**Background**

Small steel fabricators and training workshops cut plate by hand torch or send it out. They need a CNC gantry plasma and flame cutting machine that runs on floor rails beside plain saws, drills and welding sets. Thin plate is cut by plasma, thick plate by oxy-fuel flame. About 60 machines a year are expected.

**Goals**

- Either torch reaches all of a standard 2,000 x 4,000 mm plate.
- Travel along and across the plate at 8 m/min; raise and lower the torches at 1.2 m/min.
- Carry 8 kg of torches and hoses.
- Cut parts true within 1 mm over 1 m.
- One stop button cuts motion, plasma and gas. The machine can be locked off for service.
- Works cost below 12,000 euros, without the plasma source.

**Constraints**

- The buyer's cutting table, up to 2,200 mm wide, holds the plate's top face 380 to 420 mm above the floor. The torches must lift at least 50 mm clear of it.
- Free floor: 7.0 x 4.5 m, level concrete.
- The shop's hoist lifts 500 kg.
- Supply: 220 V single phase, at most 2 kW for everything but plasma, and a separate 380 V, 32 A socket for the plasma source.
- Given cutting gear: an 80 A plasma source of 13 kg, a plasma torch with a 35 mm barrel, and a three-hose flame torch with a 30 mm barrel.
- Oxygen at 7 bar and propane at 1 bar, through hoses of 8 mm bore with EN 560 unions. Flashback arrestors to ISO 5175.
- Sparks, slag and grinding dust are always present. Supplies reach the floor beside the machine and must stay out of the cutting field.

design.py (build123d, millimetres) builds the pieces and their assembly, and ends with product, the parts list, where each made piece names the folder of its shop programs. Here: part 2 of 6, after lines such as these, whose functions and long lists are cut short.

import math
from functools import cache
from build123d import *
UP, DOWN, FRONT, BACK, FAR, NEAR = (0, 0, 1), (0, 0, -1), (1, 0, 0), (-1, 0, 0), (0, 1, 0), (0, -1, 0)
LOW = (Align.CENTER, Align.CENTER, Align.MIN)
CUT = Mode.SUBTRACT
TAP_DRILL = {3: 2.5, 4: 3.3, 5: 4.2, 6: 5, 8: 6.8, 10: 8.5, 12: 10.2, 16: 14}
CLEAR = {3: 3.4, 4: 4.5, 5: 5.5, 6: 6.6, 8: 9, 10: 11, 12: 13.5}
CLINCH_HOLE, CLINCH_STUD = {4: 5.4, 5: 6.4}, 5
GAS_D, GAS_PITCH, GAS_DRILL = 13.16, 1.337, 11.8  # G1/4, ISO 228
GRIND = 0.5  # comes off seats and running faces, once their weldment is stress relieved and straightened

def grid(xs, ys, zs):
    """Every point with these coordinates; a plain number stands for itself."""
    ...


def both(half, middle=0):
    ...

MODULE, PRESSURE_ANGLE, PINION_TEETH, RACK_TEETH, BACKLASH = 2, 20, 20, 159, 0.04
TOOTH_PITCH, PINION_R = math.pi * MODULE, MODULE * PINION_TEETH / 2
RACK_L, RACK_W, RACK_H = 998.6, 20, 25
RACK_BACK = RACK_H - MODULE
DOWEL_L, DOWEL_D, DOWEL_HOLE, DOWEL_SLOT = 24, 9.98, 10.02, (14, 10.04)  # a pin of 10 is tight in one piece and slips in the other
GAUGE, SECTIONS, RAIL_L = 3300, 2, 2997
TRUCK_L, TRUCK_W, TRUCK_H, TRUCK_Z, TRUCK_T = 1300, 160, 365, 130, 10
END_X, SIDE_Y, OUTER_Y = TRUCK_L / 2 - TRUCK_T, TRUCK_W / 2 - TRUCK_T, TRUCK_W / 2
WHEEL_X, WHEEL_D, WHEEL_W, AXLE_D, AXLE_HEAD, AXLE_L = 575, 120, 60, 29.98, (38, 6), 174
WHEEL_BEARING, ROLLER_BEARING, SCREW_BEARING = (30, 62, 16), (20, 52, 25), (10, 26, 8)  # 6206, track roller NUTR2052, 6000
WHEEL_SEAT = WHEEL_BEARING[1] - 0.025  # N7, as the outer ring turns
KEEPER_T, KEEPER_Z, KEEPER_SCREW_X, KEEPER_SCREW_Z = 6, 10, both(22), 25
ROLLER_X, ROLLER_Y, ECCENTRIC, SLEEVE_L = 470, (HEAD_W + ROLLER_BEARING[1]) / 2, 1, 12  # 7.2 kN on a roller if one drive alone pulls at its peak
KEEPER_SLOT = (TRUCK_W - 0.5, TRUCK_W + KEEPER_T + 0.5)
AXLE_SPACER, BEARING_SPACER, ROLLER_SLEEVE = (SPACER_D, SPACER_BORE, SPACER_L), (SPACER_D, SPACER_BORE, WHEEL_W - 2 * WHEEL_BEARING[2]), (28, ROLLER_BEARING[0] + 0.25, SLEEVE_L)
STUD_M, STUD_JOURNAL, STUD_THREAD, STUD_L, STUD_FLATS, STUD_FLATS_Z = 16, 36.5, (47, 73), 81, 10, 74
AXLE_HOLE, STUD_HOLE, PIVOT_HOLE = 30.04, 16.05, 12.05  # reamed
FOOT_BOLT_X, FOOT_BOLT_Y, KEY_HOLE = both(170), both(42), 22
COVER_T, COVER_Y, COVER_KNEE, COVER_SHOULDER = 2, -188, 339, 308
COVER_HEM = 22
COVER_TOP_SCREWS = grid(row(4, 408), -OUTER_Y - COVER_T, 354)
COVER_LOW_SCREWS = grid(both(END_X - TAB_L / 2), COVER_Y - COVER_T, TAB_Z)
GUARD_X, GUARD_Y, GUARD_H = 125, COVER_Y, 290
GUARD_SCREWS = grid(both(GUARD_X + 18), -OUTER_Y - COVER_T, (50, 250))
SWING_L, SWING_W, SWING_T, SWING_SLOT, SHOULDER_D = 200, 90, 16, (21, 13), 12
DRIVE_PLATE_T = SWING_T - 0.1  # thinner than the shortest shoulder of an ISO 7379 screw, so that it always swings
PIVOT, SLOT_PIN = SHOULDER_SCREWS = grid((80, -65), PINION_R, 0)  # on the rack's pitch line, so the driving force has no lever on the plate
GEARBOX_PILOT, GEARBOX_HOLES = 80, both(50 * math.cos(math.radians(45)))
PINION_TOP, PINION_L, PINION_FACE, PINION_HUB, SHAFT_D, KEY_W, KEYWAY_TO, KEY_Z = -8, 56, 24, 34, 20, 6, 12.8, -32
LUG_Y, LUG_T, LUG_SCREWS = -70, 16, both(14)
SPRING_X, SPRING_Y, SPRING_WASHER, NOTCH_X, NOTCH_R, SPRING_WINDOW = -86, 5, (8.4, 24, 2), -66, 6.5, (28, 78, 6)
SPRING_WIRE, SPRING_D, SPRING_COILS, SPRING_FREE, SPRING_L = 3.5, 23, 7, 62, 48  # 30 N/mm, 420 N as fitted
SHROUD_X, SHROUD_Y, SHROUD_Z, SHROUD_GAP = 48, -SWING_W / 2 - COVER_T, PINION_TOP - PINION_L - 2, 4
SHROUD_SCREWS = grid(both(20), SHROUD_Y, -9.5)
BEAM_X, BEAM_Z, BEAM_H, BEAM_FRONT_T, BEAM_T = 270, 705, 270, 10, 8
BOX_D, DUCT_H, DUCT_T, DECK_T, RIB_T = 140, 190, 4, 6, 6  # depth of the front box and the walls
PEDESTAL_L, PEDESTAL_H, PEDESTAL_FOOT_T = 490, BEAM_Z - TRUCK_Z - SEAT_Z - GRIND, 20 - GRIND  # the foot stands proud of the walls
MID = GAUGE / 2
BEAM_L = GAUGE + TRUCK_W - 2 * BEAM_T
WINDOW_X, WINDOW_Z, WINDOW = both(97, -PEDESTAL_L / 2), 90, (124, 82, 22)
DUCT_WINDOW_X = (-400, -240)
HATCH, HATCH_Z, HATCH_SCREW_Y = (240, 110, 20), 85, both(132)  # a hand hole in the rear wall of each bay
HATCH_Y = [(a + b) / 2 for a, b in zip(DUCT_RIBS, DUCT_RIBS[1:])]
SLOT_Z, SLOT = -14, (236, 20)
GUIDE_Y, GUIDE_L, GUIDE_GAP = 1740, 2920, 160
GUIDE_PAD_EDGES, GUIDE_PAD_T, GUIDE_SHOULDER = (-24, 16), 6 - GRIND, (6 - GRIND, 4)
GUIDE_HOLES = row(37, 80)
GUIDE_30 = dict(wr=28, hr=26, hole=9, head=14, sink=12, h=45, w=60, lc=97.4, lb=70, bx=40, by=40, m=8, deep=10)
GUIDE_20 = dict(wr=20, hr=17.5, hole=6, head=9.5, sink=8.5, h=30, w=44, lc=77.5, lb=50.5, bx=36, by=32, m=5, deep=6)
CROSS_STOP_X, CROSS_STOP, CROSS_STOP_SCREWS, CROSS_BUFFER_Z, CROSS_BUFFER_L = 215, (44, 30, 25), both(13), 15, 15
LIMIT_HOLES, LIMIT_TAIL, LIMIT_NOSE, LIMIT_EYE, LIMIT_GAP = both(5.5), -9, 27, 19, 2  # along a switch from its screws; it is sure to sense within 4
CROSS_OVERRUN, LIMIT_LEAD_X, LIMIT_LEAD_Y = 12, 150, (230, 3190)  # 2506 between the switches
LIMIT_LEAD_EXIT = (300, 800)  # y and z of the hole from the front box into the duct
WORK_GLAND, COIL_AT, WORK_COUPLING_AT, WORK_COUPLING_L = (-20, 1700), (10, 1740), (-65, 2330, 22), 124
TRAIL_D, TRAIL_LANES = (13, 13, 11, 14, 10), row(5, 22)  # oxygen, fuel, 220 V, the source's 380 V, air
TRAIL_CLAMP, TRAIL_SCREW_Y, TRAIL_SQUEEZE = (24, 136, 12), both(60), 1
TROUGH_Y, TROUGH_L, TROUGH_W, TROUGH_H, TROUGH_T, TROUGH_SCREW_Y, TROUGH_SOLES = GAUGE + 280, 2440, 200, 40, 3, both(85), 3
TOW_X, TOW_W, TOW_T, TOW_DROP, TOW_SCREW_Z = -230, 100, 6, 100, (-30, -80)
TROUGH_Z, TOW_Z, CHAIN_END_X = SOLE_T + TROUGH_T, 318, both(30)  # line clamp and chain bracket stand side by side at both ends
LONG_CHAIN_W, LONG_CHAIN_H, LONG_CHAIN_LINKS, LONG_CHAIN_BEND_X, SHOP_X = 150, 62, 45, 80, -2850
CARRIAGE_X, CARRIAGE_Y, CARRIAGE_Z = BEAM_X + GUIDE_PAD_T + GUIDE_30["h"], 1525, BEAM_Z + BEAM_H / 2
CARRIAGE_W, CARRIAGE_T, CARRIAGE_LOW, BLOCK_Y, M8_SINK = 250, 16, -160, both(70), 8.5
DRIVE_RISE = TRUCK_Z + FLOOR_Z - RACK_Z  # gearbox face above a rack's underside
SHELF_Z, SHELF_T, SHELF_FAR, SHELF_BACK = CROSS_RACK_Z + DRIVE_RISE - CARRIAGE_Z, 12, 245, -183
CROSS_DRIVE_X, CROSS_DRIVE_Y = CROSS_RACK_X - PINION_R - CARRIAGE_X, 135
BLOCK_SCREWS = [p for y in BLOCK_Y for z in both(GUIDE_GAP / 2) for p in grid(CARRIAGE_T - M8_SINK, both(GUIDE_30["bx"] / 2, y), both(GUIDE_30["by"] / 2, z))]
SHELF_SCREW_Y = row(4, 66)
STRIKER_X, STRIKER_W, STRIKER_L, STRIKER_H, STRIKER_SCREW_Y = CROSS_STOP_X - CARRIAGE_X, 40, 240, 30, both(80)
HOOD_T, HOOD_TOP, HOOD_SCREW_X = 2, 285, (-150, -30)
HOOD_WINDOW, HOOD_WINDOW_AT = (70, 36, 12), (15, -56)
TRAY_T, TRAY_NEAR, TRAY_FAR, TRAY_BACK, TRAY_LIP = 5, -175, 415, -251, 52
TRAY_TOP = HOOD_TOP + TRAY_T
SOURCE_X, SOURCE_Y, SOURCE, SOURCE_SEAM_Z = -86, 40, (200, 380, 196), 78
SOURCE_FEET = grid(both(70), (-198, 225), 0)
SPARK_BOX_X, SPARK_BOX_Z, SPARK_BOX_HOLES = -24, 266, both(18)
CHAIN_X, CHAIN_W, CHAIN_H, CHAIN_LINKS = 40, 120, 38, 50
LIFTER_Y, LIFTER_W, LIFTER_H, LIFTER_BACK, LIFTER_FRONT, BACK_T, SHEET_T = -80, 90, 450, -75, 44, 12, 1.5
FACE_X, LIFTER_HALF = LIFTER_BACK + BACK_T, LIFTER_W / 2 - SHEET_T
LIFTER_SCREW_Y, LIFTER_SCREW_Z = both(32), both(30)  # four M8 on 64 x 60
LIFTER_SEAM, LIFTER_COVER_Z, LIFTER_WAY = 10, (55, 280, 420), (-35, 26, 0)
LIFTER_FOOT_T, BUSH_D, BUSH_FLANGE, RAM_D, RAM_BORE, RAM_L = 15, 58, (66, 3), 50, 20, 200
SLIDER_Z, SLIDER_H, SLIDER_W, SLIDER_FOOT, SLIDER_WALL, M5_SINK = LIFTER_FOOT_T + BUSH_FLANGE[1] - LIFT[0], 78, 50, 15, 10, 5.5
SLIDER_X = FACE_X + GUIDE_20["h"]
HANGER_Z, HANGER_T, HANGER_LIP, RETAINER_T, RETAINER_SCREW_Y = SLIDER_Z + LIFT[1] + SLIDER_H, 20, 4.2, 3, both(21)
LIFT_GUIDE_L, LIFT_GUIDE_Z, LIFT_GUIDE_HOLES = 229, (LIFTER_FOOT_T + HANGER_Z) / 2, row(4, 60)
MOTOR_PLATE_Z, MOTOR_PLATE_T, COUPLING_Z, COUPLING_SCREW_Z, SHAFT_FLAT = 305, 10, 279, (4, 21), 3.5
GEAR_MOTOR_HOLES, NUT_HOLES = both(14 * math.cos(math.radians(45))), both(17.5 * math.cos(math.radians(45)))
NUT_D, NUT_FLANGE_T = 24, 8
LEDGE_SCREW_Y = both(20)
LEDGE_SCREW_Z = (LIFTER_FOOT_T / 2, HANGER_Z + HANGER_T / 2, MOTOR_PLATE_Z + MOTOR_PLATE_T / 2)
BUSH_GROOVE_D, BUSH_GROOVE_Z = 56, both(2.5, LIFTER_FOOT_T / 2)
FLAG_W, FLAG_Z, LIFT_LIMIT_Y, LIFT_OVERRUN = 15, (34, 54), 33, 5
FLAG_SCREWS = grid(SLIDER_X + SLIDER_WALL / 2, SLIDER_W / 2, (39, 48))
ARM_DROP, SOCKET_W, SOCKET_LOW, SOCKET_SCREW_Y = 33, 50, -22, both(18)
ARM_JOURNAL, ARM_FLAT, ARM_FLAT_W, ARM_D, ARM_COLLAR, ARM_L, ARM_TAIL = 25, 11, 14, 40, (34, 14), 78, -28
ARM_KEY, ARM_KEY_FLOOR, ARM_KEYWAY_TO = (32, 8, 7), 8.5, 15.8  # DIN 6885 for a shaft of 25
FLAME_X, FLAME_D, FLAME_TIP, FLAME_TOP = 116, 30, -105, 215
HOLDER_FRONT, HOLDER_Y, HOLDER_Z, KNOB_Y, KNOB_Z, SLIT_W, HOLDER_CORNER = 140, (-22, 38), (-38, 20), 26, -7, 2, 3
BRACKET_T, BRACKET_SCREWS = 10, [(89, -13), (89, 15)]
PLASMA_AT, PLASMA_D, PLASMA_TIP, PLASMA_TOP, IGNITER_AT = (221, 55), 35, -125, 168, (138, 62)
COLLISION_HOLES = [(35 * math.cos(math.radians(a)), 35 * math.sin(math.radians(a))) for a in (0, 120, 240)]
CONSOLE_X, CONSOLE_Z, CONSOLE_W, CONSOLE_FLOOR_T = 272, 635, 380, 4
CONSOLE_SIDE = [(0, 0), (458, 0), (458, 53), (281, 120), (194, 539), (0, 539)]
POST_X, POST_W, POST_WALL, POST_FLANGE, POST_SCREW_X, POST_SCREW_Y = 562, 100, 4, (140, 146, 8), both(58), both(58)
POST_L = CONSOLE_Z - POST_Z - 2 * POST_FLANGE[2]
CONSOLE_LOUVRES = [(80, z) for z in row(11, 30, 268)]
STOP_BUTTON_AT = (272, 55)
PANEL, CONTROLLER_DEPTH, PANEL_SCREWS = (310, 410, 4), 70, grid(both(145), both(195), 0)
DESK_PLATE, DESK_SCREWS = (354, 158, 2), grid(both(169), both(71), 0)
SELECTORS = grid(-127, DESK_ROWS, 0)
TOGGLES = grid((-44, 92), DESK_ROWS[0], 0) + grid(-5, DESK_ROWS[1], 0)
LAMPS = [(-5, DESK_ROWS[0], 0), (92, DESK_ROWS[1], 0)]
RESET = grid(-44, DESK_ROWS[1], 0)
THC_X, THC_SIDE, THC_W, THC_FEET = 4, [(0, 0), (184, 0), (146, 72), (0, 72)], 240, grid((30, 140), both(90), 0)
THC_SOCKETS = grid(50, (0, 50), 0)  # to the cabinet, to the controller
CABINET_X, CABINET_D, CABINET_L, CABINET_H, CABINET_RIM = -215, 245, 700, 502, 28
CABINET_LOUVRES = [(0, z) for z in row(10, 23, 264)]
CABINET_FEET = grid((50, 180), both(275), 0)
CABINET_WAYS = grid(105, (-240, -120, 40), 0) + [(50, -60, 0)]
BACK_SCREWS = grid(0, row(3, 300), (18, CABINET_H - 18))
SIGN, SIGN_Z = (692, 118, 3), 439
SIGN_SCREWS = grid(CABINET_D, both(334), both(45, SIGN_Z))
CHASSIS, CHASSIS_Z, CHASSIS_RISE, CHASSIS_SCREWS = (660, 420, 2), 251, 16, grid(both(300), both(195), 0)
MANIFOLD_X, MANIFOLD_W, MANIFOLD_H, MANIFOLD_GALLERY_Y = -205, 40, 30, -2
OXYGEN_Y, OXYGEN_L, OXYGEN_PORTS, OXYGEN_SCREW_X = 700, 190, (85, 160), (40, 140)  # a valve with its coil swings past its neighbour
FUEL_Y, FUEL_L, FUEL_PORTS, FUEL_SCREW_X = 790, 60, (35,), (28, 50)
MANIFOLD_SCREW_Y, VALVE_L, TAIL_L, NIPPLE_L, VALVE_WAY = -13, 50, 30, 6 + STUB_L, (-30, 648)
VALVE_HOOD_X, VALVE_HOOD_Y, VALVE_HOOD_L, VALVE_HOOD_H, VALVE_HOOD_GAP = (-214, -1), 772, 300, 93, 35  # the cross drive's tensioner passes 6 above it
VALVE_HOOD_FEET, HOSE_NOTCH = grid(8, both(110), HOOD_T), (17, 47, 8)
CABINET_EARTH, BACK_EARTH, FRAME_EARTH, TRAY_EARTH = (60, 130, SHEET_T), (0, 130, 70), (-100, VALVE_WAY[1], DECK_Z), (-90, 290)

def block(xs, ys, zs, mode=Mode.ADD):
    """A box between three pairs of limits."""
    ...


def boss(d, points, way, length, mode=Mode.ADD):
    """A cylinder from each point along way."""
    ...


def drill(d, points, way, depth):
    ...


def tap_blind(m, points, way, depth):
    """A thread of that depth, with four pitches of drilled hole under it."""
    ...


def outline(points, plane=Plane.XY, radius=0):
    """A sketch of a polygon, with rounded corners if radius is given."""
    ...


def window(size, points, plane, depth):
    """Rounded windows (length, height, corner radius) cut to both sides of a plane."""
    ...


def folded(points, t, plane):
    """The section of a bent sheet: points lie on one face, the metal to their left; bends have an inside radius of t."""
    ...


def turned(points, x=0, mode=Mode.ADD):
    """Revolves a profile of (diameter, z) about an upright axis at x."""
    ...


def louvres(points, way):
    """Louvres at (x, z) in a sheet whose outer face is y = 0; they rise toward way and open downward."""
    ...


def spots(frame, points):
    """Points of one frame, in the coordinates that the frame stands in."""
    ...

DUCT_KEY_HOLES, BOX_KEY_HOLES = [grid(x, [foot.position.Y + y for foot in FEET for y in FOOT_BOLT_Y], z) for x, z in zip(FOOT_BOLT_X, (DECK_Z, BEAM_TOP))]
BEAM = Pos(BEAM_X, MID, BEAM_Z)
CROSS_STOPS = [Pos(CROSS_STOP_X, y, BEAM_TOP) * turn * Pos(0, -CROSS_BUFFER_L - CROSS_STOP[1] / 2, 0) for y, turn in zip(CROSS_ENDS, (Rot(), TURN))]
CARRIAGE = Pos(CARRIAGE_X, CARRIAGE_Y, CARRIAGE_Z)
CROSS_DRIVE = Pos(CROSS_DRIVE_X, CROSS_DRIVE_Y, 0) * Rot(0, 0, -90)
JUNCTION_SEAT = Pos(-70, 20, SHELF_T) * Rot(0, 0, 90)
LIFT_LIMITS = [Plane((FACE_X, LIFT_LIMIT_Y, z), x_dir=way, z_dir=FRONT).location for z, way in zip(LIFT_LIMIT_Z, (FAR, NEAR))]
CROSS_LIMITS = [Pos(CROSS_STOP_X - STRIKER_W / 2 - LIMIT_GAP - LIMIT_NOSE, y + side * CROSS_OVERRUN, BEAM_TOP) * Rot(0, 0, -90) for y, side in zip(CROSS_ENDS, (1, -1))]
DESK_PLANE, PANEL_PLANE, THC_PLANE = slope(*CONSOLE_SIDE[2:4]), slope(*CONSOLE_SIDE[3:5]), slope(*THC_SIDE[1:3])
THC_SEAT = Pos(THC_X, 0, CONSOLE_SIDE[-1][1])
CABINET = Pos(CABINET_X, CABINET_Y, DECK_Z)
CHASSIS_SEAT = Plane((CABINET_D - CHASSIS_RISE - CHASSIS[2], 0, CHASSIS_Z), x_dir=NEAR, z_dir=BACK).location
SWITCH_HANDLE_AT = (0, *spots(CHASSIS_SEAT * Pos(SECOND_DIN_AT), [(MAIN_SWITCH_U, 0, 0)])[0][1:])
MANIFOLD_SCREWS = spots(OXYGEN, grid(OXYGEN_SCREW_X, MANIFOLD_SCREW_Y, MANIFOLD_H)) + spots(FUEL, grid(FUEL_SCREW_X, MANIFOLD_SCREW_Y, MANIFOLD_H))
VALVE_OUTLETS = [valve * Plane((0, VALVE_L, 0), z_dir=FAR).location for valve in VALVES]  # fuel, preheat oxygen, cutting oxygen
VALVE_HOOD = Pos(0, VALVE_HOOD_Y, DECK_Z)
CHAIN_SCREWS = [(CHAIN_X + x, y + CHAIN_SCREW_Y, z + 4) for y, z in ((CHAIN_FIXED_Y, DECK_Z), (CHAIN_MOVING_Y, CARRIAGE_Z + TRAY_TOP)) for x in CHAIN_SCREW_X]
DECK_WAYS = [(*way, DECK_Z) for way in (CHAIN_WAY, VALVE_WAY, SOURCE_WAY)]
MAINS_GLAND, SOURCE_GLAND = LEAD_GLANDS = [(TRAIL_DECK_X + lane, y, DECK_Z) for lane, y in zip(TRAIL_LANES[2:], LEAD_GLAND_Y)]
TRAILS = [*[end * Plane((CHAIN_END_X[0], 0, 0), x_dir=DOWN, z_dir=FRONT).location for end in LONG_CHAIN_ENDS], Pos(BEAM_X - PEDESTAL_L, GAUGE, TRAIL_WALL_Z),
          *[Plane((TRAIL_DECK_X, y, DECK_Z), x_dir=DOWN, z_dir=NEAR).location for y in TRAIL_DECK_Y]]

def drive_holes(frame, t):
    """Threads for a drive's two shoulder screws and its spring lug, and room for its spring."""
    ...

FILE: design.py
def make_main_cover():
    with BuildPart() as cover:
        extrude(folded([(COVER_Y + COVER_HEM, -2), (COVER_Y, -2), (COVER_Y, COVER_SHOULDER), (-OUTER_Y, COVER_KNEE), (-OUTER_Y, TRUCK_H)], COVER_T, Plane.YZ), amount=TRUCK_L / 2, both=True)
        drill(7, COVER_TOP_SCREWS + COVER_LOW_SCREWS, FAR, COVER_T)
    return cover.part


def make_far_drive_guard():
    half = [(GUARD_X + 30, -OUTER_Y), (GUARD_X, -OUTER_Y), (GUARD_X, GUARD_Y)]
    with BuildPart() as guard:
        extrude(folded(half + [(-x, y) for x, y in half[::-1]], COVER_T, Plane.XY), amount=GUARD_H)
        drill(7, GUARD_SCREWS, FAR, COVER_T)
    return guard.part


def make_far_guard_lid():
    with BuildPart() as lid:
        block(both(GUARD_X + COVER_T), (GUARD_Y - COVER_T, -OUTER_Y), (0, COVER_T))
        fillet(lid.edges().filter_by(Axis.Z).group_by(Axis.Y)[0], 2 * COVER_T)
    return lid.part


def make_tow_arm():
    """Carries the long chain's moving end; its origin is on its top, amid the chain."""
    root = GAUGE + OUTER_Y - TROUGH_Y
    with BuildPart() as arm:
        extrude(folded([(LONG_CHAIN_W / 2 + 5, 0), (root, 0), (root, -TOW_DROP)], TOW_T, Plane.YZ), amount=TOW_W / 2, both=True)
        drill(6, grid(CHAIN_END_X, TRAIL_SCREW_Y, 0), DOWN, TOW_T)
        drill(CLEAR[8], grid(CHAIN_END_X, root, TOW_SCREW_Z), FAR, TOW_T)
    return arm.part


def wheel_profile(seat=WHEEL_SEAT, tread=WHEEL_D):
    """Diameter and z, from one bearing's shoulder over the tread to the other's."""
    wide = WHEEL_BEARING[2]
    half = [(54, WHEEL_W / 2 - wide), (seat, WHEEL_W / 2 - wide), (seat, WHEEL_W / 2 - 1 - (WHEEL_SEAT - seat) / 2),
            (WHEEL_SEAT + 2, WHEEL_W / 2), (WHEEL_D - 4, WHEEL_W / 2), (tread, WHEEL_W / 2 - 2 - (tread - WHEEL_D) / 2)]
    return half + [(d, -z) for d, z in half[::-1]]


def make_wheel():
    with BuildPart() as wheel:
        turned(wheel_profile())
    return wheel.part


def axle_profile():
    head, high = AXLE_HEAD
    return [(0, -high), (head - 3, -high), (head, 1.5 - high), (head, 0), (AXLE_D, 0), (AXLE_D, AXLE_L - 1.5), (AXLE_D - 3, AXLE_L), (0, AXLE_L)]


def make_axle():
    """The head lies on the truck's inner side; a keeper drops into the slot at the other end."""
    with BuildPart() as axle:
        turned(axle_profile())
        block(both(20), (KEEPER_Z, 20), KEEPER_SLOT, CUT)
    return axle.part


def sleeve_profile(d, bore, length):
    return [(bore, 0), (d - 0.8, 0), (d, 0.4), (d, length - 0.4), (d - 0.8, length), (bore, length)]


def sleeve(size):
    with BuildPart() as tube:
        turned(sleeve_profile(*size))
    return tube.part


def make_axle_spacer():
    return sleeve(AXLE_SPACER)


def make_bearing_spacer():
    return sleeve(BEARING_SPACER)


def make_roller_sleeve():
    return sleeve(ROLLER_SLEEVE)


def make_axle_keeper():
    with BuildPart() as keeper:
        block(both(35), (-KEEPER_T, 0), (KEEPER_Z, KEEPER_Z + 27))
        fillet(keeper.edges().filter_by(Axis.Y), 3)
        drill(CLEAR[6], grid(KEEPER_SCREW_X, 0, KEEPER_SCREW_Z), NEAR, KEEPER_T)
    return keeper.part


def stud_profile():
    journal = ROLLER_BEARING[0] - 0.02
    return [(0, -3), (26, -3), (27, -2.5), (27, 0), (journal, 0), (journal, STUD_JOURNAL - 0.3), (journal - 0.6, STUD_JOURNAL), (0, STUD_JOURNAL)]


def stud_shank_profile():
    end = STUD_THREAD[1]
    return [(0, STUD_JOURNAL), (STUD_M, STUD_JOURNAL), (STUD_M, end - 2), (12, end), (12, STUD_L), (0, STUD_L)]


def make_eccentric_stud():
    """Head, roller journal, and an offset M16 shank with spanner flats. The four take up the play, and turn the truck 2 mm a metre either way to square the beam."""
    with BuildPart() as stud:
        turned(stud_profile())
        turned(stud_shank_profile(), ECCENTRIC)
        for side in (-1, 1):
            block(both(10), (side * STUD_FLATS / 2, side * 10), (STUD_FLATS_Z, STUD_L), CUT)
    return stud.part


# ---------------------------------------------------------------- drives
def make_drive_plate():
    """The spring presses the pinion into the rack with 870 N, which keeps it free of play up to 2400 N of drive. It follows the rack 2.5 either way; the slot ends before a tooth can jump."""
    x, y = SWING_L / 2, SWING_W / 2
    with BuildPart() as plate:
        with BuildSketch():
            add(outline([(x, -y), (x, y), (-x, y), (-x, SPRING_Y), (NOTCH_X, SPRING_Y), (NOTCH_X, -y)]))
            fillet(vertices().filter_by(lambda corner: (corner.X, corner.Y) != (-x, SPRING_Y)), NOTCH_R)
            Circle(22, mode=CUT)
            with Locations(SLOT_PIN):
                SlotOverall(*SWING_SLOT, rotation=90, mode=CUT)
        extrude(amount=-DRIVE_PLATE_T)
        drill(GEARBOX_PILOT + 0.1, [(0, 0, 0)], DOWN, 4)
        drill(PIVOT_HOLE, [PIVOT], DOWN, SWING_T)
        drill(CLEAR[6], grid(GEARBOX_HOLES, GEARBOX_HOLES, 0), DOWN, SWING_T)
        tap_blind(8, [(SPRING_X, SPRING_Y, -SWING_T / 2)], FAR, 17)
        tap_blind(5, spots(Pos(0, COVER_T, 0), SHROUD_SCREWS), FAR, 10)
    return plate.part


def make_pinion_guard():
    """Its legs stop short of the rack's teeth, and reach on over its top, 4.7 above the screws' heads."""
    reach, top = PINION_R + RACK_BACK - SHROUD_GAP, -SWING_T - 0.5
    with BuildPart() as guard:
        extrude(folded([(-SHROUD_X, reach), (-SHROUD_X, SHROUD_Y), (SHROUD_X, SHROUD_Y), (SHROUD_X, reach)], COVER_T, Plane.XY.offset(SHROUD_Z)), amount=top - SHROUD_Z)
        block(both(30), (SHROUD_Y, SHROUD_Y + COVER_T), (top, -2))
        block(both(SHROUD_X), (PINION_R - MODULE - SHROUD_GAP, reach), (SHROUD_Z, RACK_W + 8 - DRIVE_RISE), CUT)
        drill(CLEAR[5], SHROUD_SCREWS, FAR, COVER_T)
    return guard.part


def make_pinion_guard_floor():
    """It too stops short of the teeth, so that a drive can be lowered into mesh."""
    with BuildPart() as floor:
        block(both(SHROUD_X), (SHROUD_Y, PINION_R - MODULE - SHROUD_GAP), (-COVER_T, 0))
        fillet(floor.edges().filter_by(Axis.Z).group_by(Axis.Y)[0], 2 * COVER_T)
        Hole(16)
        block(both(16), (0, PINION_R), (-COVER_T, 0), CUT)
    return floor.part


def make_spring_lug():
    with BuildPart() as lug:
        block(both(22), both(LUG_T / 2), (-SWING_T, 0))
        drill(CLEAR[6], grid(LUG_SCREWS, 0, 0), DOWN, SWING_T)
        drill(8, [(0, -LUG_T / 2, -SWING_T / 2)], FAR, LUG_T)
    return lug.part


def make_drive_spring():
    return make_ring(SPRING_D - 2 * SPRING_WIRE, SPRING_D, SPRING_L)


def make_pinion():
    base, root, tip = PINION_R * math.cos(math.radians(PRESSURE_ANGLE)), PINION_R - 1.25 * MODULE, PINION_R + MODULE

    def involute(r):
        angle = math.acos(min(base / r, 1))
        return math.tan(angle) - angle

    def flank(r, tooth, side):
        angle = tooth * 2 * math.pi / PINION_TEETH + side * ((TOOTH_PITCH / 2 - BACKLASH) / (2 * PINION_R) + involute(PINION_R) - involute(r))
        return (r * math.cos(angle), r * math.sin(angle))

    radii = [base + (tip - base) * (k / 5) ** 1.6 for k in range(6)]
    with BuildPart() as pinion:
        with BuildSketch():
            with BuildLine():
                for k in range(PINION_TEETH):
                    for side in (-1, 1):
                        Line(flank(root, k, side), flank(base, k, side))
                        Spline(*[flank(r, k, side) for r in radii])
                    RadiusArc(flank(tip, k, -1), flank(tip, k, 1), -tip)
                    RadiusArc(flank(root, k, 1), flank(root, k + 1, -1), -root)
            make_face()
        extrude(amount=PINION_FACE)
        boss(PINION_HUB, [(0, 0, PINION_FACE)], UP, PINION_L - PINION_FACE)
        Hole(SHAFT_D / 2)
        chamfer(pinion.edges().group_by(Axis.Z)[-1], 0.6)
        block((0, KEYWAY_TO), both(KEY_W / 2), (0, PINION_L), CUT)  # DIN 6885
    return pinion.part


# ---------------------------------------------------------------- beam and pedestals
def on_beam(points):
    return spots(BEAM.inverse(), points)


def make_beam_front():
    with BuildPart() as front:
        block((-BEAM_FRONT_T, 0), both(BEAM_L / 2), (0, BEAM_H))
        drill(8, grid(0, [GUIDE_Y - MID + y for y in GUIDE_HOLES], both(GUIDE_GAP / 2, BEAM_H / 2)), BACK, BEAM_FRONT_T)
    return front.part


def make_beam_bottom():
    with BuildPart() as bottom:
        block((-BOX_D, -BEAM_FRONT_T), both(BEAM_L / 2), (0, BEAM_T))
        drill(14, grid(LIMIT_LEAD_X - BEAM_X, [y - MID for y in LIMIT_LEAD_Y], 0), UP, BEAM_T)  # drains below, cable ways on top
        drill(KEY_HOLE, on_beam(BOX_KEY_HOLES), DOWN, BEAM_H)  # a long key reaches the pedestal screws
    return bottom.part


def make_beam_top():
    with BuildPart() as top:
        add(make_beam_bottom())
        drill(6, [(x, y, 0) for at in CROSS_STOPS for x, y, _ in on_beam(spots(at, grid(CROSS_STOP_SCREWS, 0, 0)))], UP, BEAM_T)
        drill(3, [(x, y, 0) for at in CROSS_LIMITS for x, y, _ in on_beam(spots(at, grid(LIMIT_HOLES, 0, 0)))], UP, BEAM_T)
    return top.part


def make_beam_back():
    with BuildPart() as back:
        block((0, BEAM_T), both(BEAM_L / 2), (BEAM_T, BEAM_H - BEAM_T))
        drill(40, [(0, LIMIT_LEAD_EXIT[0] - MID, LIMIT_LEAD_EXIT[1] - BEAM_Z)], FRONT, BEAM_T)
    return back.part


def make_beam_rib():
    xs = (BEAM_T - BOX_D, -BEAM_FRONT_T)
    with BuildPart() as rib:
        block(xs, both(RIB_T / 2), (BEAM_T, BEAM_H - BEAM_T))
        chamfer(rib.edges().filter_by(Axis.Y), 10)
        window((60, 150, 25), [(sum(xs) / 2, BEAM_H / 2)], Plane.XZ, RIB_T)
    return rib.part


def make_guide_pad():
    """Both pads and their shoulders are ground in one setting of the welded beam, and then drilled."""
    with BuildPart() as pad:
        block(both(GUIDE_L / 2), GUIDE_PAD_EDGES, (-GUIDE_PAD_T, GRIND))
        block(both(GUIDE_L / 2), (-GUIDE_30["wr"] / 2, GUIDE_PAD_EDGES[1]), (0, GRIND), CUT)
        drill(CLEAR[8], grid(GUIDE_HOLES, 0, 0), DOWN, GUIDE_PAD_T)
    return pad.part


def make_guide_shoulder():
    """The datum that a guide rail's side lies on, at y = 0."""
    wide, high = GUIDE_SHOULDER
    with BuildPart() as shoulder:
        block(both(GUIDE_L / 2), (-wide, 0), (0, high))
    return shoulder.part


def make_duct_deck():
    """Top and rear wall of the cable duct; cabinet, gas train and chain stand on it."""
    def through(d, points):
        drill(d, [(x, y, DUCT_H) for x, y, _ in on_beam(points)], DOWN, DECK_T)

    with BuildPart() as deck:
        extrude(folded([(-BOX_D, DUCT_H), (-PEDESTAL_L, DUCT_H), (-PEDESTAL_L, DUCT_T)], DECK_T, Plane.XZ), amount=BEAM_L / 2, both=True)
        through(6, spots(CABINET, CABINET_FEET) + [p for at in TRAILS[3:] for p in spots(at, grid(0, TRAIL_SCREW_Y, 0))])
        through(5, MANIFOLD_SCREWS + CHAIN_SCREWS[:2] + [FRAME_EARTH] + spots(VALVE_HOOD, VALVE_HOOD_FEET))
        through(60, spots(CABINET, CABINET_WAYS))
        through(40, DECK_WAYS)
        through(20.2, LEAD_GLANDS)
        through(KEY_HOLE, DUCT_KEY_HOLES)
        drill(6, on_beam(spots(TRAILS[2], grid(0, TRAIL_SCREW_Y, 0))), FRONT, DECK_T)
        window(HATCH, [(y, HATCH_Z) for y in HATCH_Y], Plane.YZ.offset(-PEDESTAL_L), DECK_T)
        drill(5, grid(-PEDESTAL_L, [y + s for y in HATCH_Y for s in HATCH_SCREW_Y], HATCH_Z), FRONT, DECK_T)
    return deck.part


def make_duct_hatch():
    with BuildPart() as hatch:
        with BuildSketch(Plane.YZ):
            RectangleRounded(HATCH[0] + 46, HATCH[1] + 24, 8)
        extrude(amount=-COVER_T)
        drill(CLEAR[6], grid(0, HATCH_SCREW_Y, 0), BACK, COVER_T)
    return hatch.part


def make_trailing_line_clamp():
    """Squeezes the five lines from the shop against the plate that it stands on, so that no pull reaches their ends."""
    deep, long, t = TRAIL_CLAMP
    with BuildPart() as clamp:
        block((-deep, 0), both(long / 2), both(t / 2))
        fillet(clamp.edges().filter_by(Axis.Z).group_by(Axis.X)[0], 4)
        with BuildSketch():
            for d, y in zip(TRAIL_D, TRAIL_LANES):
                with Locations((0, y)):
                    SlotOverall(2 * (d - TRAIL_SQUEEZE), d + TRAIL_SQUEEZE)
        extrude(amount=t, both=True, mode=CUT)
        drill(CLEAR[6], grid(0, TRAIL_SCREW_Y, 0), BACK, deep)
    return clamp.part


def make_duct_floor():
    with BuildPart() as floor:
        block((-PEDESTAL_L, -BOX_D), both(BEAM_L / 2), (0, DUCT_T))
        window((240, 100, 25), [(-BEAM_X - 30, y) for y in both(MID)], Plane.XY, DUCT_T)
        drill(20.2, on_beam([(*WORK_GLAND, BEAM_Z)]), UP, DUCT_T)
        drill(KEY_HOLE, on_beam(DUCT_KEY_HOLES), DOWN, DUCT_H)
    return floor.part


def make_duct_rib():
    with BuildPart() as rib:
        block((DECK_T - PEDESTAL_L, -BOX_D), both(RIB_T / 2), (DUCT_T, DUCT_H - DECK_T))
        chamfer(rib.edges().filter_by(Axis.Y), 10)
        window(WINDOW, [(x, WINDOW_Z) for x in DUCT_WINDOW_X], Plane.XZ, RIB_T)
    return rib.part


def make_beam_end_plate():
    """Closes beam, duct and pedestal, with two hand holes and a slot."""
    with BuildPart() as end:
        extrude(outline([(0, -PEDESTAL_H), (0, BEAM_H), (-BOX_D, BEAM_H), (-BOX_D, DUCT_H), (-PEDESTAL_L, DUCT_H), (-PEDESTAL_L, -PEDESTAL_H)], Plane.XZ), amount=BEAM_T / 2, both=True)
        window(WINDOW, [(x, WINDOW_Z) for x in WINDOW_X], Plane.XZ, BEAM_T)
        window((*SLOT, 4), [(-PEDESTAL_L / 2, SLOT_Z)], Plane.XZ, BEAM_T)
    return end.part


def make_pedestal_inner_plate():
    with BuildPart() as plate:
        block((-PEDESTAL_L, 0), both(BEAM_T / 2), (-PEDESTAL_H, 0))
    return plate.part


def make_pedestal_wall():
    with BuildPart() as wall:
        block(both(BEAM_T / 2), both(OUTER_Y - BEAM_T), (-PEDESTAL_H, 0))
    return wall.part


def make_pedestal_foot():
    """Both feet are ground level on the welded beam. The second dowel enters a slot, which takes up the shrinkage."""
    with BuildPart() as foot:
        block((BEAM_X - PEDESTAL_L + BEAM_T, BEAM_X - BEAM_T), both(OUTER_Y - BEAM_T), (0, PEDESTAL_FOOT_T))
        window((160, 90, 25), [(0, 0)], Plane.XY, PEDESTAL_FOOT_T)
        drill(CLEAR[12], grid(FOOT_BOLT_X, FOOT_BOLT_Y, 0), UP, PEDESTAL_FOOT_T)
        drill(DOWEL_HOLE, [(FOOT_BOLT_X[1], 0, 0)], UP, PEDESTAL_FOOT_T)
        with BuildSketch():
            with Locations((FOOT_BOLT_X[0], 0)):
                SlotOverall(*DOWEL_SLOT)
        extrude(amount=PEDESTAL_FOOT_T, mode=CUT)
    return foot.part


def make_cross_stop():
    with BuildPart() as stop:
        Box(*CROSS_STOP, align=LOW)
        drill(CLEAR[6], grid(CROSS_STOP_SCREWS, 0, 0), UP, CROSS_STOP[2])
        drill(11, grid(CROSS_STOP_SCREWS, 0, CROSS_STOP[2]), DOWN, 8)
        drill(6, [(0, CROSS_STOP[1] / 2, CROSS_BUFFER_Z)], NEAR, CROSS_STOP[1])
    return stop.part


def manifold(length, ports, screws, through=False):
    """A gallery from a G1/4 inlet at its end to G1/4 outlets in its side; one that goes through can be brushed and flushed, and is then plugged."""
    inlet, end = [[(x, MANIFOLD_GALLERY_Y, MANIFOLD_H / 2)] for x in (0, length)]
    outlets = grid(ports, MANIFOLD_W / 2, MANIFOLD_H / 2)
    gallery = [(inlet, FRONT, 11, length), (end, BACK, 11, length)] if through else [(inlet, FRONT, 11, ports[-1] + 6)]
    with BuildPart() as bar:
        block((0, length), both(MANIFOLD_W / 2), (0, MANIFOLD_H))
        for points, way, d, depth in (*gallery, (outlets, NEAR, 7, MANIFOLD_W / 2 - MANIFOLD_GALLERY_Y)):
            drill(d, points, way, depth)
            drill(GAS_DRILL, points, way, 14)
            drill(GAS_D, points, way, 11.5)
        drill(CLEAR[5], grid(screws, MANIFOLD_SCREW_Y, 0), UP, MANIFOLD_H)
    return bar.part


def make_oxygen_manifold():
    return manifold(OXYGEN_L, OXYGEN_PORTS, OXYGEN_SCREW_X, through=True)


def make_fuel_manifold():
    return manifold(FUEL_L, FUEL_PORTS, FUEL_SCREW_X)


def make_valve_hood():
    """Keeps sparks off the gas valves. The cabinet closes its near end; it is open low along the rear, where leaked propane runs off the deck. The leads' grommet under it is sealed."""
    rear, front = VALVE_HOOD_X
    with BuildPart() as hood:
        extrude(folded([(front + 18, HOOD_T), (front, HOOD_T), (front, VALVE_HOOD_H), (rear, VALVE_HOOD_H), (rear, VALVE_HOOD_GAP)], HOOD_T, Plane.XZ), amount=VALVE_HOOD_L / 2, both=True)
        drill(CLEAR[5], VALVE_HOOD_FEET, DOWN, HOOD_T)
    return hood.part


def make_valve_hood_end():
    """Stands on the deck; its notches straddle the three hoses to the torch."""
    rear, front = VALVE_HOOD_X
    with BuildPart() as end:
        block((rear + HOOD_T, front - HOOD_T), (-HOOD_T, 0), (0, VALVE_HOOD_H - HOOD_T))
        fillet(end.edges().filter_by(Axis.Y).group_by(Axis.Z)[-1], HOOD_T)
        window(HOSE_NOTCH, [(at.position.X, 0) for at in VALVE_OUTLETS], Plane.XZ, HOOD_T)
    return end.part


# ---------------------------------------------------------------- carriage
def make_carriage_plate():
    with BuildPart() as plate:
        block((0, CARRIAGE_T), both(CARRIAGE_W / 2), (CARRIAGE_LOW, SHELF_Z))
        drill(CLEAR[8], BLOCK_SCREWS, BACK, CARRIAGE_T)
        drill(14, BLOCK_SCREWS, FRONT, M8_SINK)
        drill(8, grid(0, [LIFTER_Y + y for y in LIFTER_SCREW_Y], LIFTER_SCREW_Z), FRONT, CARRIAGE_T)
        tap_blind(8, grid(CARRIAGE_T / 2, SHELF_SCREW_Y, SHELF_Z), DOWN, 16)
    return plate.part


def make_carriage_shelf():
    """Reaches back over the beam and forks round the cross drive."""
    near, back, (left, right) = -CARRIAGE_W / 2, CROSS_DRIVE_X - 30, both(52, CROSS_DRIVE_Y)
    ear = CROSS_DRIVE_X + LUG_Y - LUG_T - 6
    with BuildPart() as shelf:
        extrude(outline([(CARRIAGE_T, near), (CARRIAGE_T, SHELF_FAR), (ear, SHELF_FAR), (ear, right), (SHELF_BACK, right), (SHELF_BACK, left), (back, left), (back, left - 60), (SHELF_BACK, left - 130), (SHELF_BACK, near)], radius=6), amount=SHELF_T)
        drive_holes(CROSS_DRIVE, SHELF_T)
        drill(CLEAR[8], grid(CARRIAGE_T / 2, SHELF_SCREW_Y, 0) + grid(STRIKER_X, STRIKER_SCREW_Y, 0), UP, SHELF_T)
        drill(4, spots(JUNCTION_SEAT, grid(SPARK_BOX_HOLES, 0, 0)), DOWN, SHELF_T)
        tap_blind(5, grid(HOOD_SCREW_X, near, SHELF_T / 2), FAR, 10)
        tap_blind(5, grid(HOOD_SCREW_X, SHELF_FAR, SHELF_T / 2), NEAR, 10)
    return shelf.part


def make_striker():
    """Passes the limit switches and meets the buffers."""
    with BuildPart() as striker:
        block(both(STRIKER_W / 2), both(STRIKER_L / 2), (-STRIKER_H, 0))
        drill(8, grid(0, STRIKER_SCREW_Y, 0), DOWN, STRIKER_H)
    return striker.part


def make_carriage_hood():
    near, far, low = -CARRIAGE_W / 2 - HOOD_T, SHELF_FAR + HOOD_T, SHELF_Z - 3 - HOOD_TOP
    with BuildPart() as hood:
        extrude(folded([(far, low), (far, 0), (near, 0), (near, low)], HOOD_T, Plane.YZ.offset(SHELF_BACK)), amount=CARRIAGE_T - SHELF_BACK)
        drill(6.6, grid(HOOD_SCREW_X, near, SHELF_Z + SHELF_T / 2 - HOOD_TOP), FAR, far - near)
    return hood.part


def make_hood_front():
    with BuildPart() as front:
        block((-HOOD_T, 0), (-CARRIAGE_W / 2, SHELF_FAR), (SHELF_Z + SHELF_T + 10 - HOOD_TOP, -HOOD_T))
        fillet(front.edges().filter_by(Axis.X).group_by(Axis.Z)[-1], HOOD_T)
        window(HOOD_WINDOW, [HOOD_WINDOW_AT], Plane.YZ, HOOD_T)  # cable way
    return front.part


def make_source_tray():
    """Carries the plasma source, and the moving end of the chain on its tail."""
    tail = CHAIN_X - CARRIAGE_X - CHAIN_W / 2 - 5
    with BuildPart() as tray:
        extrude(folded([(TRAY_FAR, 0), (TRAY_NEAR, 0), (TRAY_NEAR, -TRAY_LIP)], TRAY_T, Plane.YZ.offset(TRAY_BACK)), amount=CARRIAGE_T - 2 - TRAY_BACK)
        block((tail, TRAY_BACK), (TRAY_FAR - 90, TRAY_FAR), (-TRAY_T, 0))
        extrude(outline([(SHELF_BACK + 40, TRAY_FAR), (CARRIAGE_T, SHELF_FAR), (CARRIAGE_T, TRAY_FAR)]), amount=-TRAY_T, mode=CUT)
        extrude(outline([(TRAY_BACK, -22), (TRAY_BACK, -TRAY_LIP), (TRAY_BACK + 60, -TRAY_LIP)], Plane.XZ.offset(-TRAY_NEAR)), amount=-TRAY_T, mode=CUT)
        window((2 * (SHELF_BACK - CROSS_DRIVE_X), 116, 8), [(CROSS_DRIVE_X, CROSS_DRIVE_Y)], Plane.XY, TRAY_T)
        drill(5, [(x, y, 0) for x, y, _ in spots(CARRIAGE.inverse(), CHAIN_SCREWS[2:])], DOWN, TRAY_T)
        drill(5, spots(Pos(SOURCE_X, SOURCE_Y, 0), SOURCE_FEET) + [(*TRAY_EARTH, 0)], DOWN, TRAY_T)
        drill(4, grid([SPARK_BOX_X + x for x in SPARK_BOX_HOLES], TRAY_NEAR, SPARK_BOX_Z - TRAY_TOP), FAR, TRAY_T)
    return tray.part


# ---------------------------------------------------------------- lifter
def make_lifter_back():
    with BuildPart() as back:
        block((LIFTER_BACK, FACE_X), both(LIFTER_HALF), (0, LIFTER_H - 2))
        mounts = grid(FACE_X, LIFTER_SCREW_Y, [z - CARRIAGE_LOW for z in LIFTER_SCREW_Z])
        drill(CLEAR[8], mounts, BACK, BACK_T)
        drill(14, mounts, BACK, 5)
        ledges = grid(LIFTER_BACK, LEDGE_SCREW_Y, LEDGE_SCREW_Z)
        drill(CLEAR[5], ledges, FRONT, BACK_T)
        drill(9.5, ledges, FRONT, M5_SINK)
        drill(5, grid(FACE_X, 0, [LIFT_GUIDE_Z + z for z in LIFT_GUIDE_HOLES]), BACK, BACK_T)
        drill(3, [p for at in LIFT_LIMITS for p in spots(at, grid(LIMIT_HOLES, 0, 0))], BACK, BACK_T)
        for y, way in zip(both(LIFTER_HALF), (FAR, NEAR)):
            tap_blind(4, grid(LIFTER_BACK + BACK_T / 2, y, LIFTER_COVER_Z), way, 8)
    return back.part


def ledge(front, half, t):
    """A plate that stands out from the lifter's back on two M5 screws."""
    block((FACE_X, front), both(half), (0, t))
    tap_blind(5, grid(FACE_X, LEDGE_SCREW_Y, t / 2), FRONT, 12)


def make_lifter_foot():
    with BuildPart() as foot:
        ledge(LIFTER_FRONT - SHEET_T - 0.5, LIFTER_HALF - 0.5, LIFTER_FOOT_T)
        fillet(foot.edges().filter_by(Axis.Z).group_by(Axis.X)[-1], 4)
        Hole(BUSH_D / 2)
        drill(4, [(0, 0, LIFTER_FOOT_T / 2)], FRONT, LIFTER_FRONT)
    return foot.part


def make_bearing_hanger():
    with BuildPart() as hanger:
        ledge(24, 30, HANGER_T)
        fillet(hanger.edges().filter_by(Axis.Z).group_by(Axis.X)[-1], 8)
        Hole(11)
        drill(SCREW_BEARING[1], [(0, 0, HANGER_LIP)], UP, HANGER_T)
        tap_blind(4, grid(0, RETAINER_SCREW_Y, HANGER_T), DOWN, 9)
    return hanger.part


def make_bearing_retainer():
    with BuildPart() as retainer:
        with BuildSketch():
            RectangleRounded(36, 56, 8)
            Circle(11.5, mode=CUT)
        extrude(amount=RETAINER_T)
        drill(CLEAR[4], grid(0, RETAINER_SCREW_Y, 0), UP, RETAINER_T)
    return retainer.part


def make_lift_motor_plate():
    with BuildPart() as plate:
        ledge(24, 30, MOTOR_PLATE_T)
        fillet(plate.edges().filter_by(Axis.Z).group_by(Axis.X)[-1], 8)
        Hole(11.05)
        drill(CLEAR[3], grid(GEAR_MOTOR_HOLES, GEAR_MOTOR_HOLES, 0), UP, MOTOR_PLATE_T)
    return plate.part


def make_slider():
    screws = grid(SLIDER_X + SLIDER_WALL, both(GUIDE_20["by"] / 2), both(GUIDE_20["bx"] / 2, SLIDER_H / 2))
    with BuildPart() as slider:
        block((SLIDER_X, SLIDER_W / 2), both(SLIDER_W / 2), (0, SLIDER_FOOT))
        block((SLIDER_X, SLIDER_X + SLIDER_WALL), both(SLIDER_W / 2), (0, SLIDER_H))
        Hole(NUT_D / 2 + 0.05)
        drill(CLEAR[5], grid(NUT_HOLES, NUT_HOLES, 0), UP, SLIDER_FOOT)
        drill(CLEAR[5], screws, BACK, SLIDER_WALL)
        drill(9.5, screws, BACK, M5_SINK)
        tap_blind(3, FLAG_SCREWS, NEAR, 7)
    return slider.part


def make_lift_flag():
    """The steel that passes over the lift's two limit switches."""
    with BuildPart() as flag:
        block((FACE_X + 18 + LIMIT_GAP, SLIDER_X + SLIDER_WALL), (SLIDER_W / 2, SLIDER_W / 2 + FLAG_W), FLAG_Z)
        drill(CLEAR[3], FLAG_SCREWS, FAR, FLAG_W)
    return flag.part

def bush_profile():
    (flange, t), bore, tight = BUSH_FLANGE, RAM_D + 0.6, BUSH_D + 0.08
    return [(bore, 0), (BUSH_D - 1, 0), (tight, 1.5), (tight, LIFTER_FOOT_T), (flange, LIFTER_FOOT_T), (flange, LIFTER_FOOT_T + t), (bore, LIFTER_FOOT_T + t)]


def make_ram_wiper_bush():
    with BuildPart() as bush:
        turned(bush_profile())
        turned([(BUSH_GROOVE_D, z) for z in BUSH_GROOVE_Z] + [(BUSH_FLANGE[0], z) for z in BUSH_GROOVE_Z[::-1]], mode=CUT)  # for the set screw that keeps it in when cold
    return bush.part


def ram_profile():
    return [(RAM_BORE, 0), (RAM_D - 2, 0), (RAM_D, -1), (RAM_D, 1 - RAM_L), (RAM_D - 2, -RAM_L), (RAM_BORE, -RAM_L)]


def make_ram():
    with BuildPart() as ram:
        turned(ram_profile())
        tap_blind(5, grid(NUT_HOLES, NUT_HOLES, 0), DOWN, 14)
        tap_blind(6, grid(0, SOCKET_SCREW_Y, -RAM_L), UP, 12)
    return ram.part


def make_lifter_cover():
    half = LIFTER_W / 2
    with BuildPart() as cover:
        extrude(folded([(LIFTER_BACK + 1, -half), (LIFTER_FRONT, -half), (LIFTER_FRONT, half), (LIFTER_SEAM, half)], SHEET_T, Plane.XY), amount=LIFTER_H - SHEET_T)
        drill(4.8, grid(LIFTER_BACK + BACK_T / 2, -half, LIFTER_COVER_Z), FAR, LIFTER_W)
    return cover.part


def make_lifter_cover_side():
    with BuildPart() as side:
        block((LIFTER_BACK + 1, LIFTER_SEAM), (-SHEET_T, 0), (0, LIFTER_H - SHEET_T))
        drill(4.8, grid(LIFTER_BACK + BACK_T / 2, 0, LIFTER_COVER_Z), NEAR, SHEET_T)
    return side.part


def make_lifter_lid():
    with BuildPart() as lid:
        block((LIFTER_BACK + 1, LIFTER_FRONT), both(LIFTER_W / 2), (-SHEET_T, 0))
        fillet(lid.edges().filter_by(Axis.Z).group_by(Axis.X)[-1], 2 * SHEET_T)
        drill(20, [LIFTER_WAY], DOWN, SHEET_T)
    return lid.part


# ---------------------------------------------------------------- torch holders
def make_arm_socket():
    half = SOCKET_W / 2
    with BuildPart() as clamp:
        block(both(half), both(half), (SOCKET_LOW, ARM_DROP))
        fillet(clamp.edges().filter_by(Axis.Z), 8)
        drill(ARM_JOURNAL, [(-half, 0, 0)], FRONT, SOCKET_W)
        block(both(half), both(ARM_KEY[1] / 2), (0, ARM_KEYWAY_TO), CUT)
        drill(CLEAR[6], grid(0, SOCKET_SCREW_Y, ARM_DROP), DOWN, ARM_DROP - SOCKET_LOW)
        drill(8, [(0, 0, 0)], DOWN, -SOCKET_LOW)
    return clamp.part


def arm_profile():
    half, journal, (collar, wide) = SOCKET_W / 2, ARM_JOURNAL - 0.08, ARM_COLLAR
    return [(CLEAR[10], ARM_TAIL), (journal - 2, ARM_TAIL), (journal, ARM_TAIL + 1), (journal, half), (ARM_D - 2, half), (ARM_D, half + 1), (ARM_D, ARM_L - wide - 3), (collar, ARM_L - wide),
            (collar, ARM_L - 0.5), (collar - 1, ARM_L), (CLEAR[10], ARM_L)]


def make_torch_arm():
    """Along z; a key keeps it from turning, and the thumb screw on a sunk flat from sliding out. The screw through it holds the torches upright with 37 N m."""
    with BuildPart() as arm:
        turned(arm_profile())
        block((ARM_FLAT, 20), both(20), both(ARM_FLAT_W / 2), CUT)
        with BuildSketch(Plane.YZ.offset(-ARM_KEY_FLOOR)):
            SlotOverall(*ARM_KEY[:2], rotation=90)
        extrude(amount=-ARM_KEY[2], mode=CUT)
    return arm.part


def make_torch_clamp():
    """Slit on one side; the knob draws it shut on the flame torch."""
    with BuildPart() as clamp:
        block((ARM_L, HOLDER_FRONT), HOLDER_Y, HOLDER_Z)
        fillet(clamp.edges().filter_by(Axis.Z), HOLDER_CORNER)
        drill(FLAME_D, [(FLAME_X, 0, HOLDER_Z[0])], UP, HOLDER_Z[1] - HOLDER_Z[0])
        block(both(SLIT_W / 2, FLAME_X), (0, HOLDER_Y[1]), HOLDER_Z, CUT)
        drill(CLEAR[8], [(HOLDER_FRONT, KNOB_Y, KNOB_Z)], BACK, HOLDER_FRONT - FLAME_X)
        tap_blind(8, [(FLAME_X, KNOB_Y, KNOB_Z)], BACK, 20)
        tap_blind(10, [(ARM_L, 0, 0)], FRONT, 16.5)
        drill(TAP_DRILL[10], [(ARM_L, 0, 0)], FRONT, FLAME_X - ARM_L)
        tap_blind(5, [(*p, HOLDER_Z[1]) for p in BRACKET_SCREWS], DOWN, 12)
    return clamp.part


def make_plasma_bracket():
    (px, py), (ix, iy) = PLASMA_AT, IGNITER_AT
    with BuildPart() as bracket:
        with BuildSketch():
            add(outline([(ARM_L + 2, HOLDER_Y[0]), (FLAME_X - 18, HOLDER_Y[0]), (FLAME_X - 18, 20), (px, 20), (px, iy + 16), (ix - 22, iy + 16), (ARM_L + 2, HOLDER_Y[1])], radius=6))
            with Locations(PLASMA_AT):
                Circle(50)
                Circle(22, mode=CUT)
            with Locations((ix, iy + 15)):
                SlotCenterToCenter(30, 12.5, rotation=90, mode=CUT)
        extrude(amount=BRACKET_T)
        drill(CLEAR[5], [(*p, 0) for p in BRACKET_SCREWS] + [(px + x, py + y, 0) for x, y in COLLISION_HOLES], UP, BRACKET_T)
    return bracket.part


# ---------------------------------------------------------------- console
def make_post():
    with BuildPart() as post:
        with BuildSketch():
            RectangleRounded(POST_W, POST_W, 2 * POST_WALL)
            RectangleRounded(POST_W - 2 * POST_WALL, POST_W - 2 * POST_WALL, POST_WALL, mode=CUT)
        extrude(amount=POST_L)
    return post.part


def post_flange(hole):
    with BuildPart() as flange:
        with BuildSketch():
            RectangleRounded(*POST_FLANGE[:2], 6)
            Circle(30, mode=CUT)
        extrude(amount=POST_FLANGE[2])
        drill(hole, grid(POST_SCREW_X, POST_SCREW_Y, 0), UP, POST_FLANGE[2])
    return flange.part


def make_post_foot():
    return post_flange(CLEAR[8])


def make_post_head():
    return post_flange(8)


def console_side(way):
    with BuildPart() as side:
        extrude(outline(CONSOLE_SIDE, Plane.XZ), amount=SHEET_T, dir=(0, -way[1], 0))
        louvres(CONSOLE_LOUVRES, way)
    return side.part


def make_console_near_side():
    with BuildPart() as side:
        add(console_side(NEAR))
        drill(22.3, [(STOP_BUTTON_AT[0], 0, STOP_BUTTON_AT[1])], FAR, SHEET_T)  # IEC 60947-5-1, 22 mm
    return side.part


def make_console_far_side():
    return console_side(FAR)


def make_console_front():
    """Lip, desk, controller face and top in one strip."""
    with BuildPart() as front:
        extrude(folded(CONSOLE_SIDE[1:], SHEET_T, Plane.XZ), amount=CONSOLE_W / 2 - SHEET_T, both=True)
        for plane, size, screws in ((PANEL_PLANE, (270, 370, 8), PANEL_SCREWS), (DESK_PLANE, (320, 126, 8), DESK_SCREWS)):
            window(size, [(0, 0)], plane, 2 * SHEET_T)
            drill(CLINCH_HOLE[4], spots(plane.location, screws), -plane.z_dir, SHEET_T)
        drill(CLEAR[4], spots(THC_SEAT, THC_FEET), DOWN, SHEET_T)
        drill(30, spots(THC_SEAT, THC_SOCKETS), DOWN, SHEET_T)
    return front.part


def make_console_floor():
    """Floor and rear wall."""
    post = Pos(POST_X - CONSOLE_X, 0, 0)
    with BuildPart() as floor:
        extrude(folded([(0, CONSOLE_SIDE[-1][1] - SHEET_T), (0, 0), (CONSOLE_SIDE[1][0] - SHEET_T, 0)], CONSOLE_FLOOR_T, Plane.XZ), amount=CONSOLE_W / 2 - SHEET_T, both=True)
        drill(CLEAR[8], spots(post, grid(POST_SCREW_X, POST_SCREW_Y, 0)), UP, CONSOLE_FLOOR_T)
        drill(60, spots(post, [(0, 0, 0)]), UP, CONSOLE_FLOOR_T)
    return floor.part


def make_desk_plate():
    with BuildPart() as plate:
        with BuildSketch():
            RectangleRounded(*DESK_PLATE[:2], 3)
        extrude(amount=DESK_PLATE[2])
        for d, points in ((CLEAR[4], DESK_SCREWS), (22.3, SELECTORS), (12.2, TOGGLES + RESET), (8.2, LAMPS)):
            drill(d, points, UP, DESK_PLATE[2])
    return plate.part


# ---------------------------------------------------------------- cabinet
def make_cabinet_end():
    """Its outer face is y = 0, and it is symmetric about x = 0."""
    with BuildPart() as end:
        block(both(CABINET_D / 2), (0, SHEET_T), (0, CABINET_H))
        louvres(CABINET_LOUVRES, NEAR)
    return end.part


def make_cabinet_shell():
    section = [(0, CABINET_RIM), (0, 0), (CABINET_D, 0), (CABINET_D, CABINET_H), (0, CABINET_H), (0, CABINET_H - CABINET_RIM)]
    with BuildPart() as shell:
        extrude(folded(section, SHEET_T, Plane.XZ), amount=CABINET_L / 2 - SHEET_T, both=True)
        drill(7, CABINET_FEET, UP, SHEET_T)
        drill(40, CABINET_WAYS, UP, SHEET_T)
        drill(CLINCH_STUD, [CABINET_EARTH], DOWN, SHEET_T)
        drill(CLINCH_HOLE[5], BACK_SCREWS, FRONT, SHEET_T)
        drill(CLINCH_HOLE[4], SIGN_SCREWS, BACK, SHEET_T)
        drill(7.1, [(CABINET_D, y, z) for _, y, z in spots(CHASSIS_SEAT, CHASSIS_SCREWS)], BACK, SHEET_T)
    return shell.part


def make_cabinet_back():
    with BuildPart() as back:
        block((-SHEET_T, 0), both(CABINET_L / 2), (2, CABINET_H))
        fillet(back.edges().filter_by(Axis.X), 4)
        drill(6.6, BACK_SCREWS, BACK, SHEET_T)
        drill(CLINCH_STUD, [BACK_EARTH], BACK, SHEET_T)
        drill(22.3, [SWITCH_HANDLE_AT], BACK, SHEET_T)  # IEC 60947-5-1, 22 mm
    return back.part


def make_sign_plate():
    with BuildPart() as sign:
        with BuildSketch(Plane.YZ):
            RectangleRounded(*SIGN[:2], 3)
        extrude(amount=SIGN[2])
        drill(5.2, [(0, y, z - SIGN_Z) for _, y, z in SIGN_SCREWS], FRONT, SIGN[2])
    return sign.part
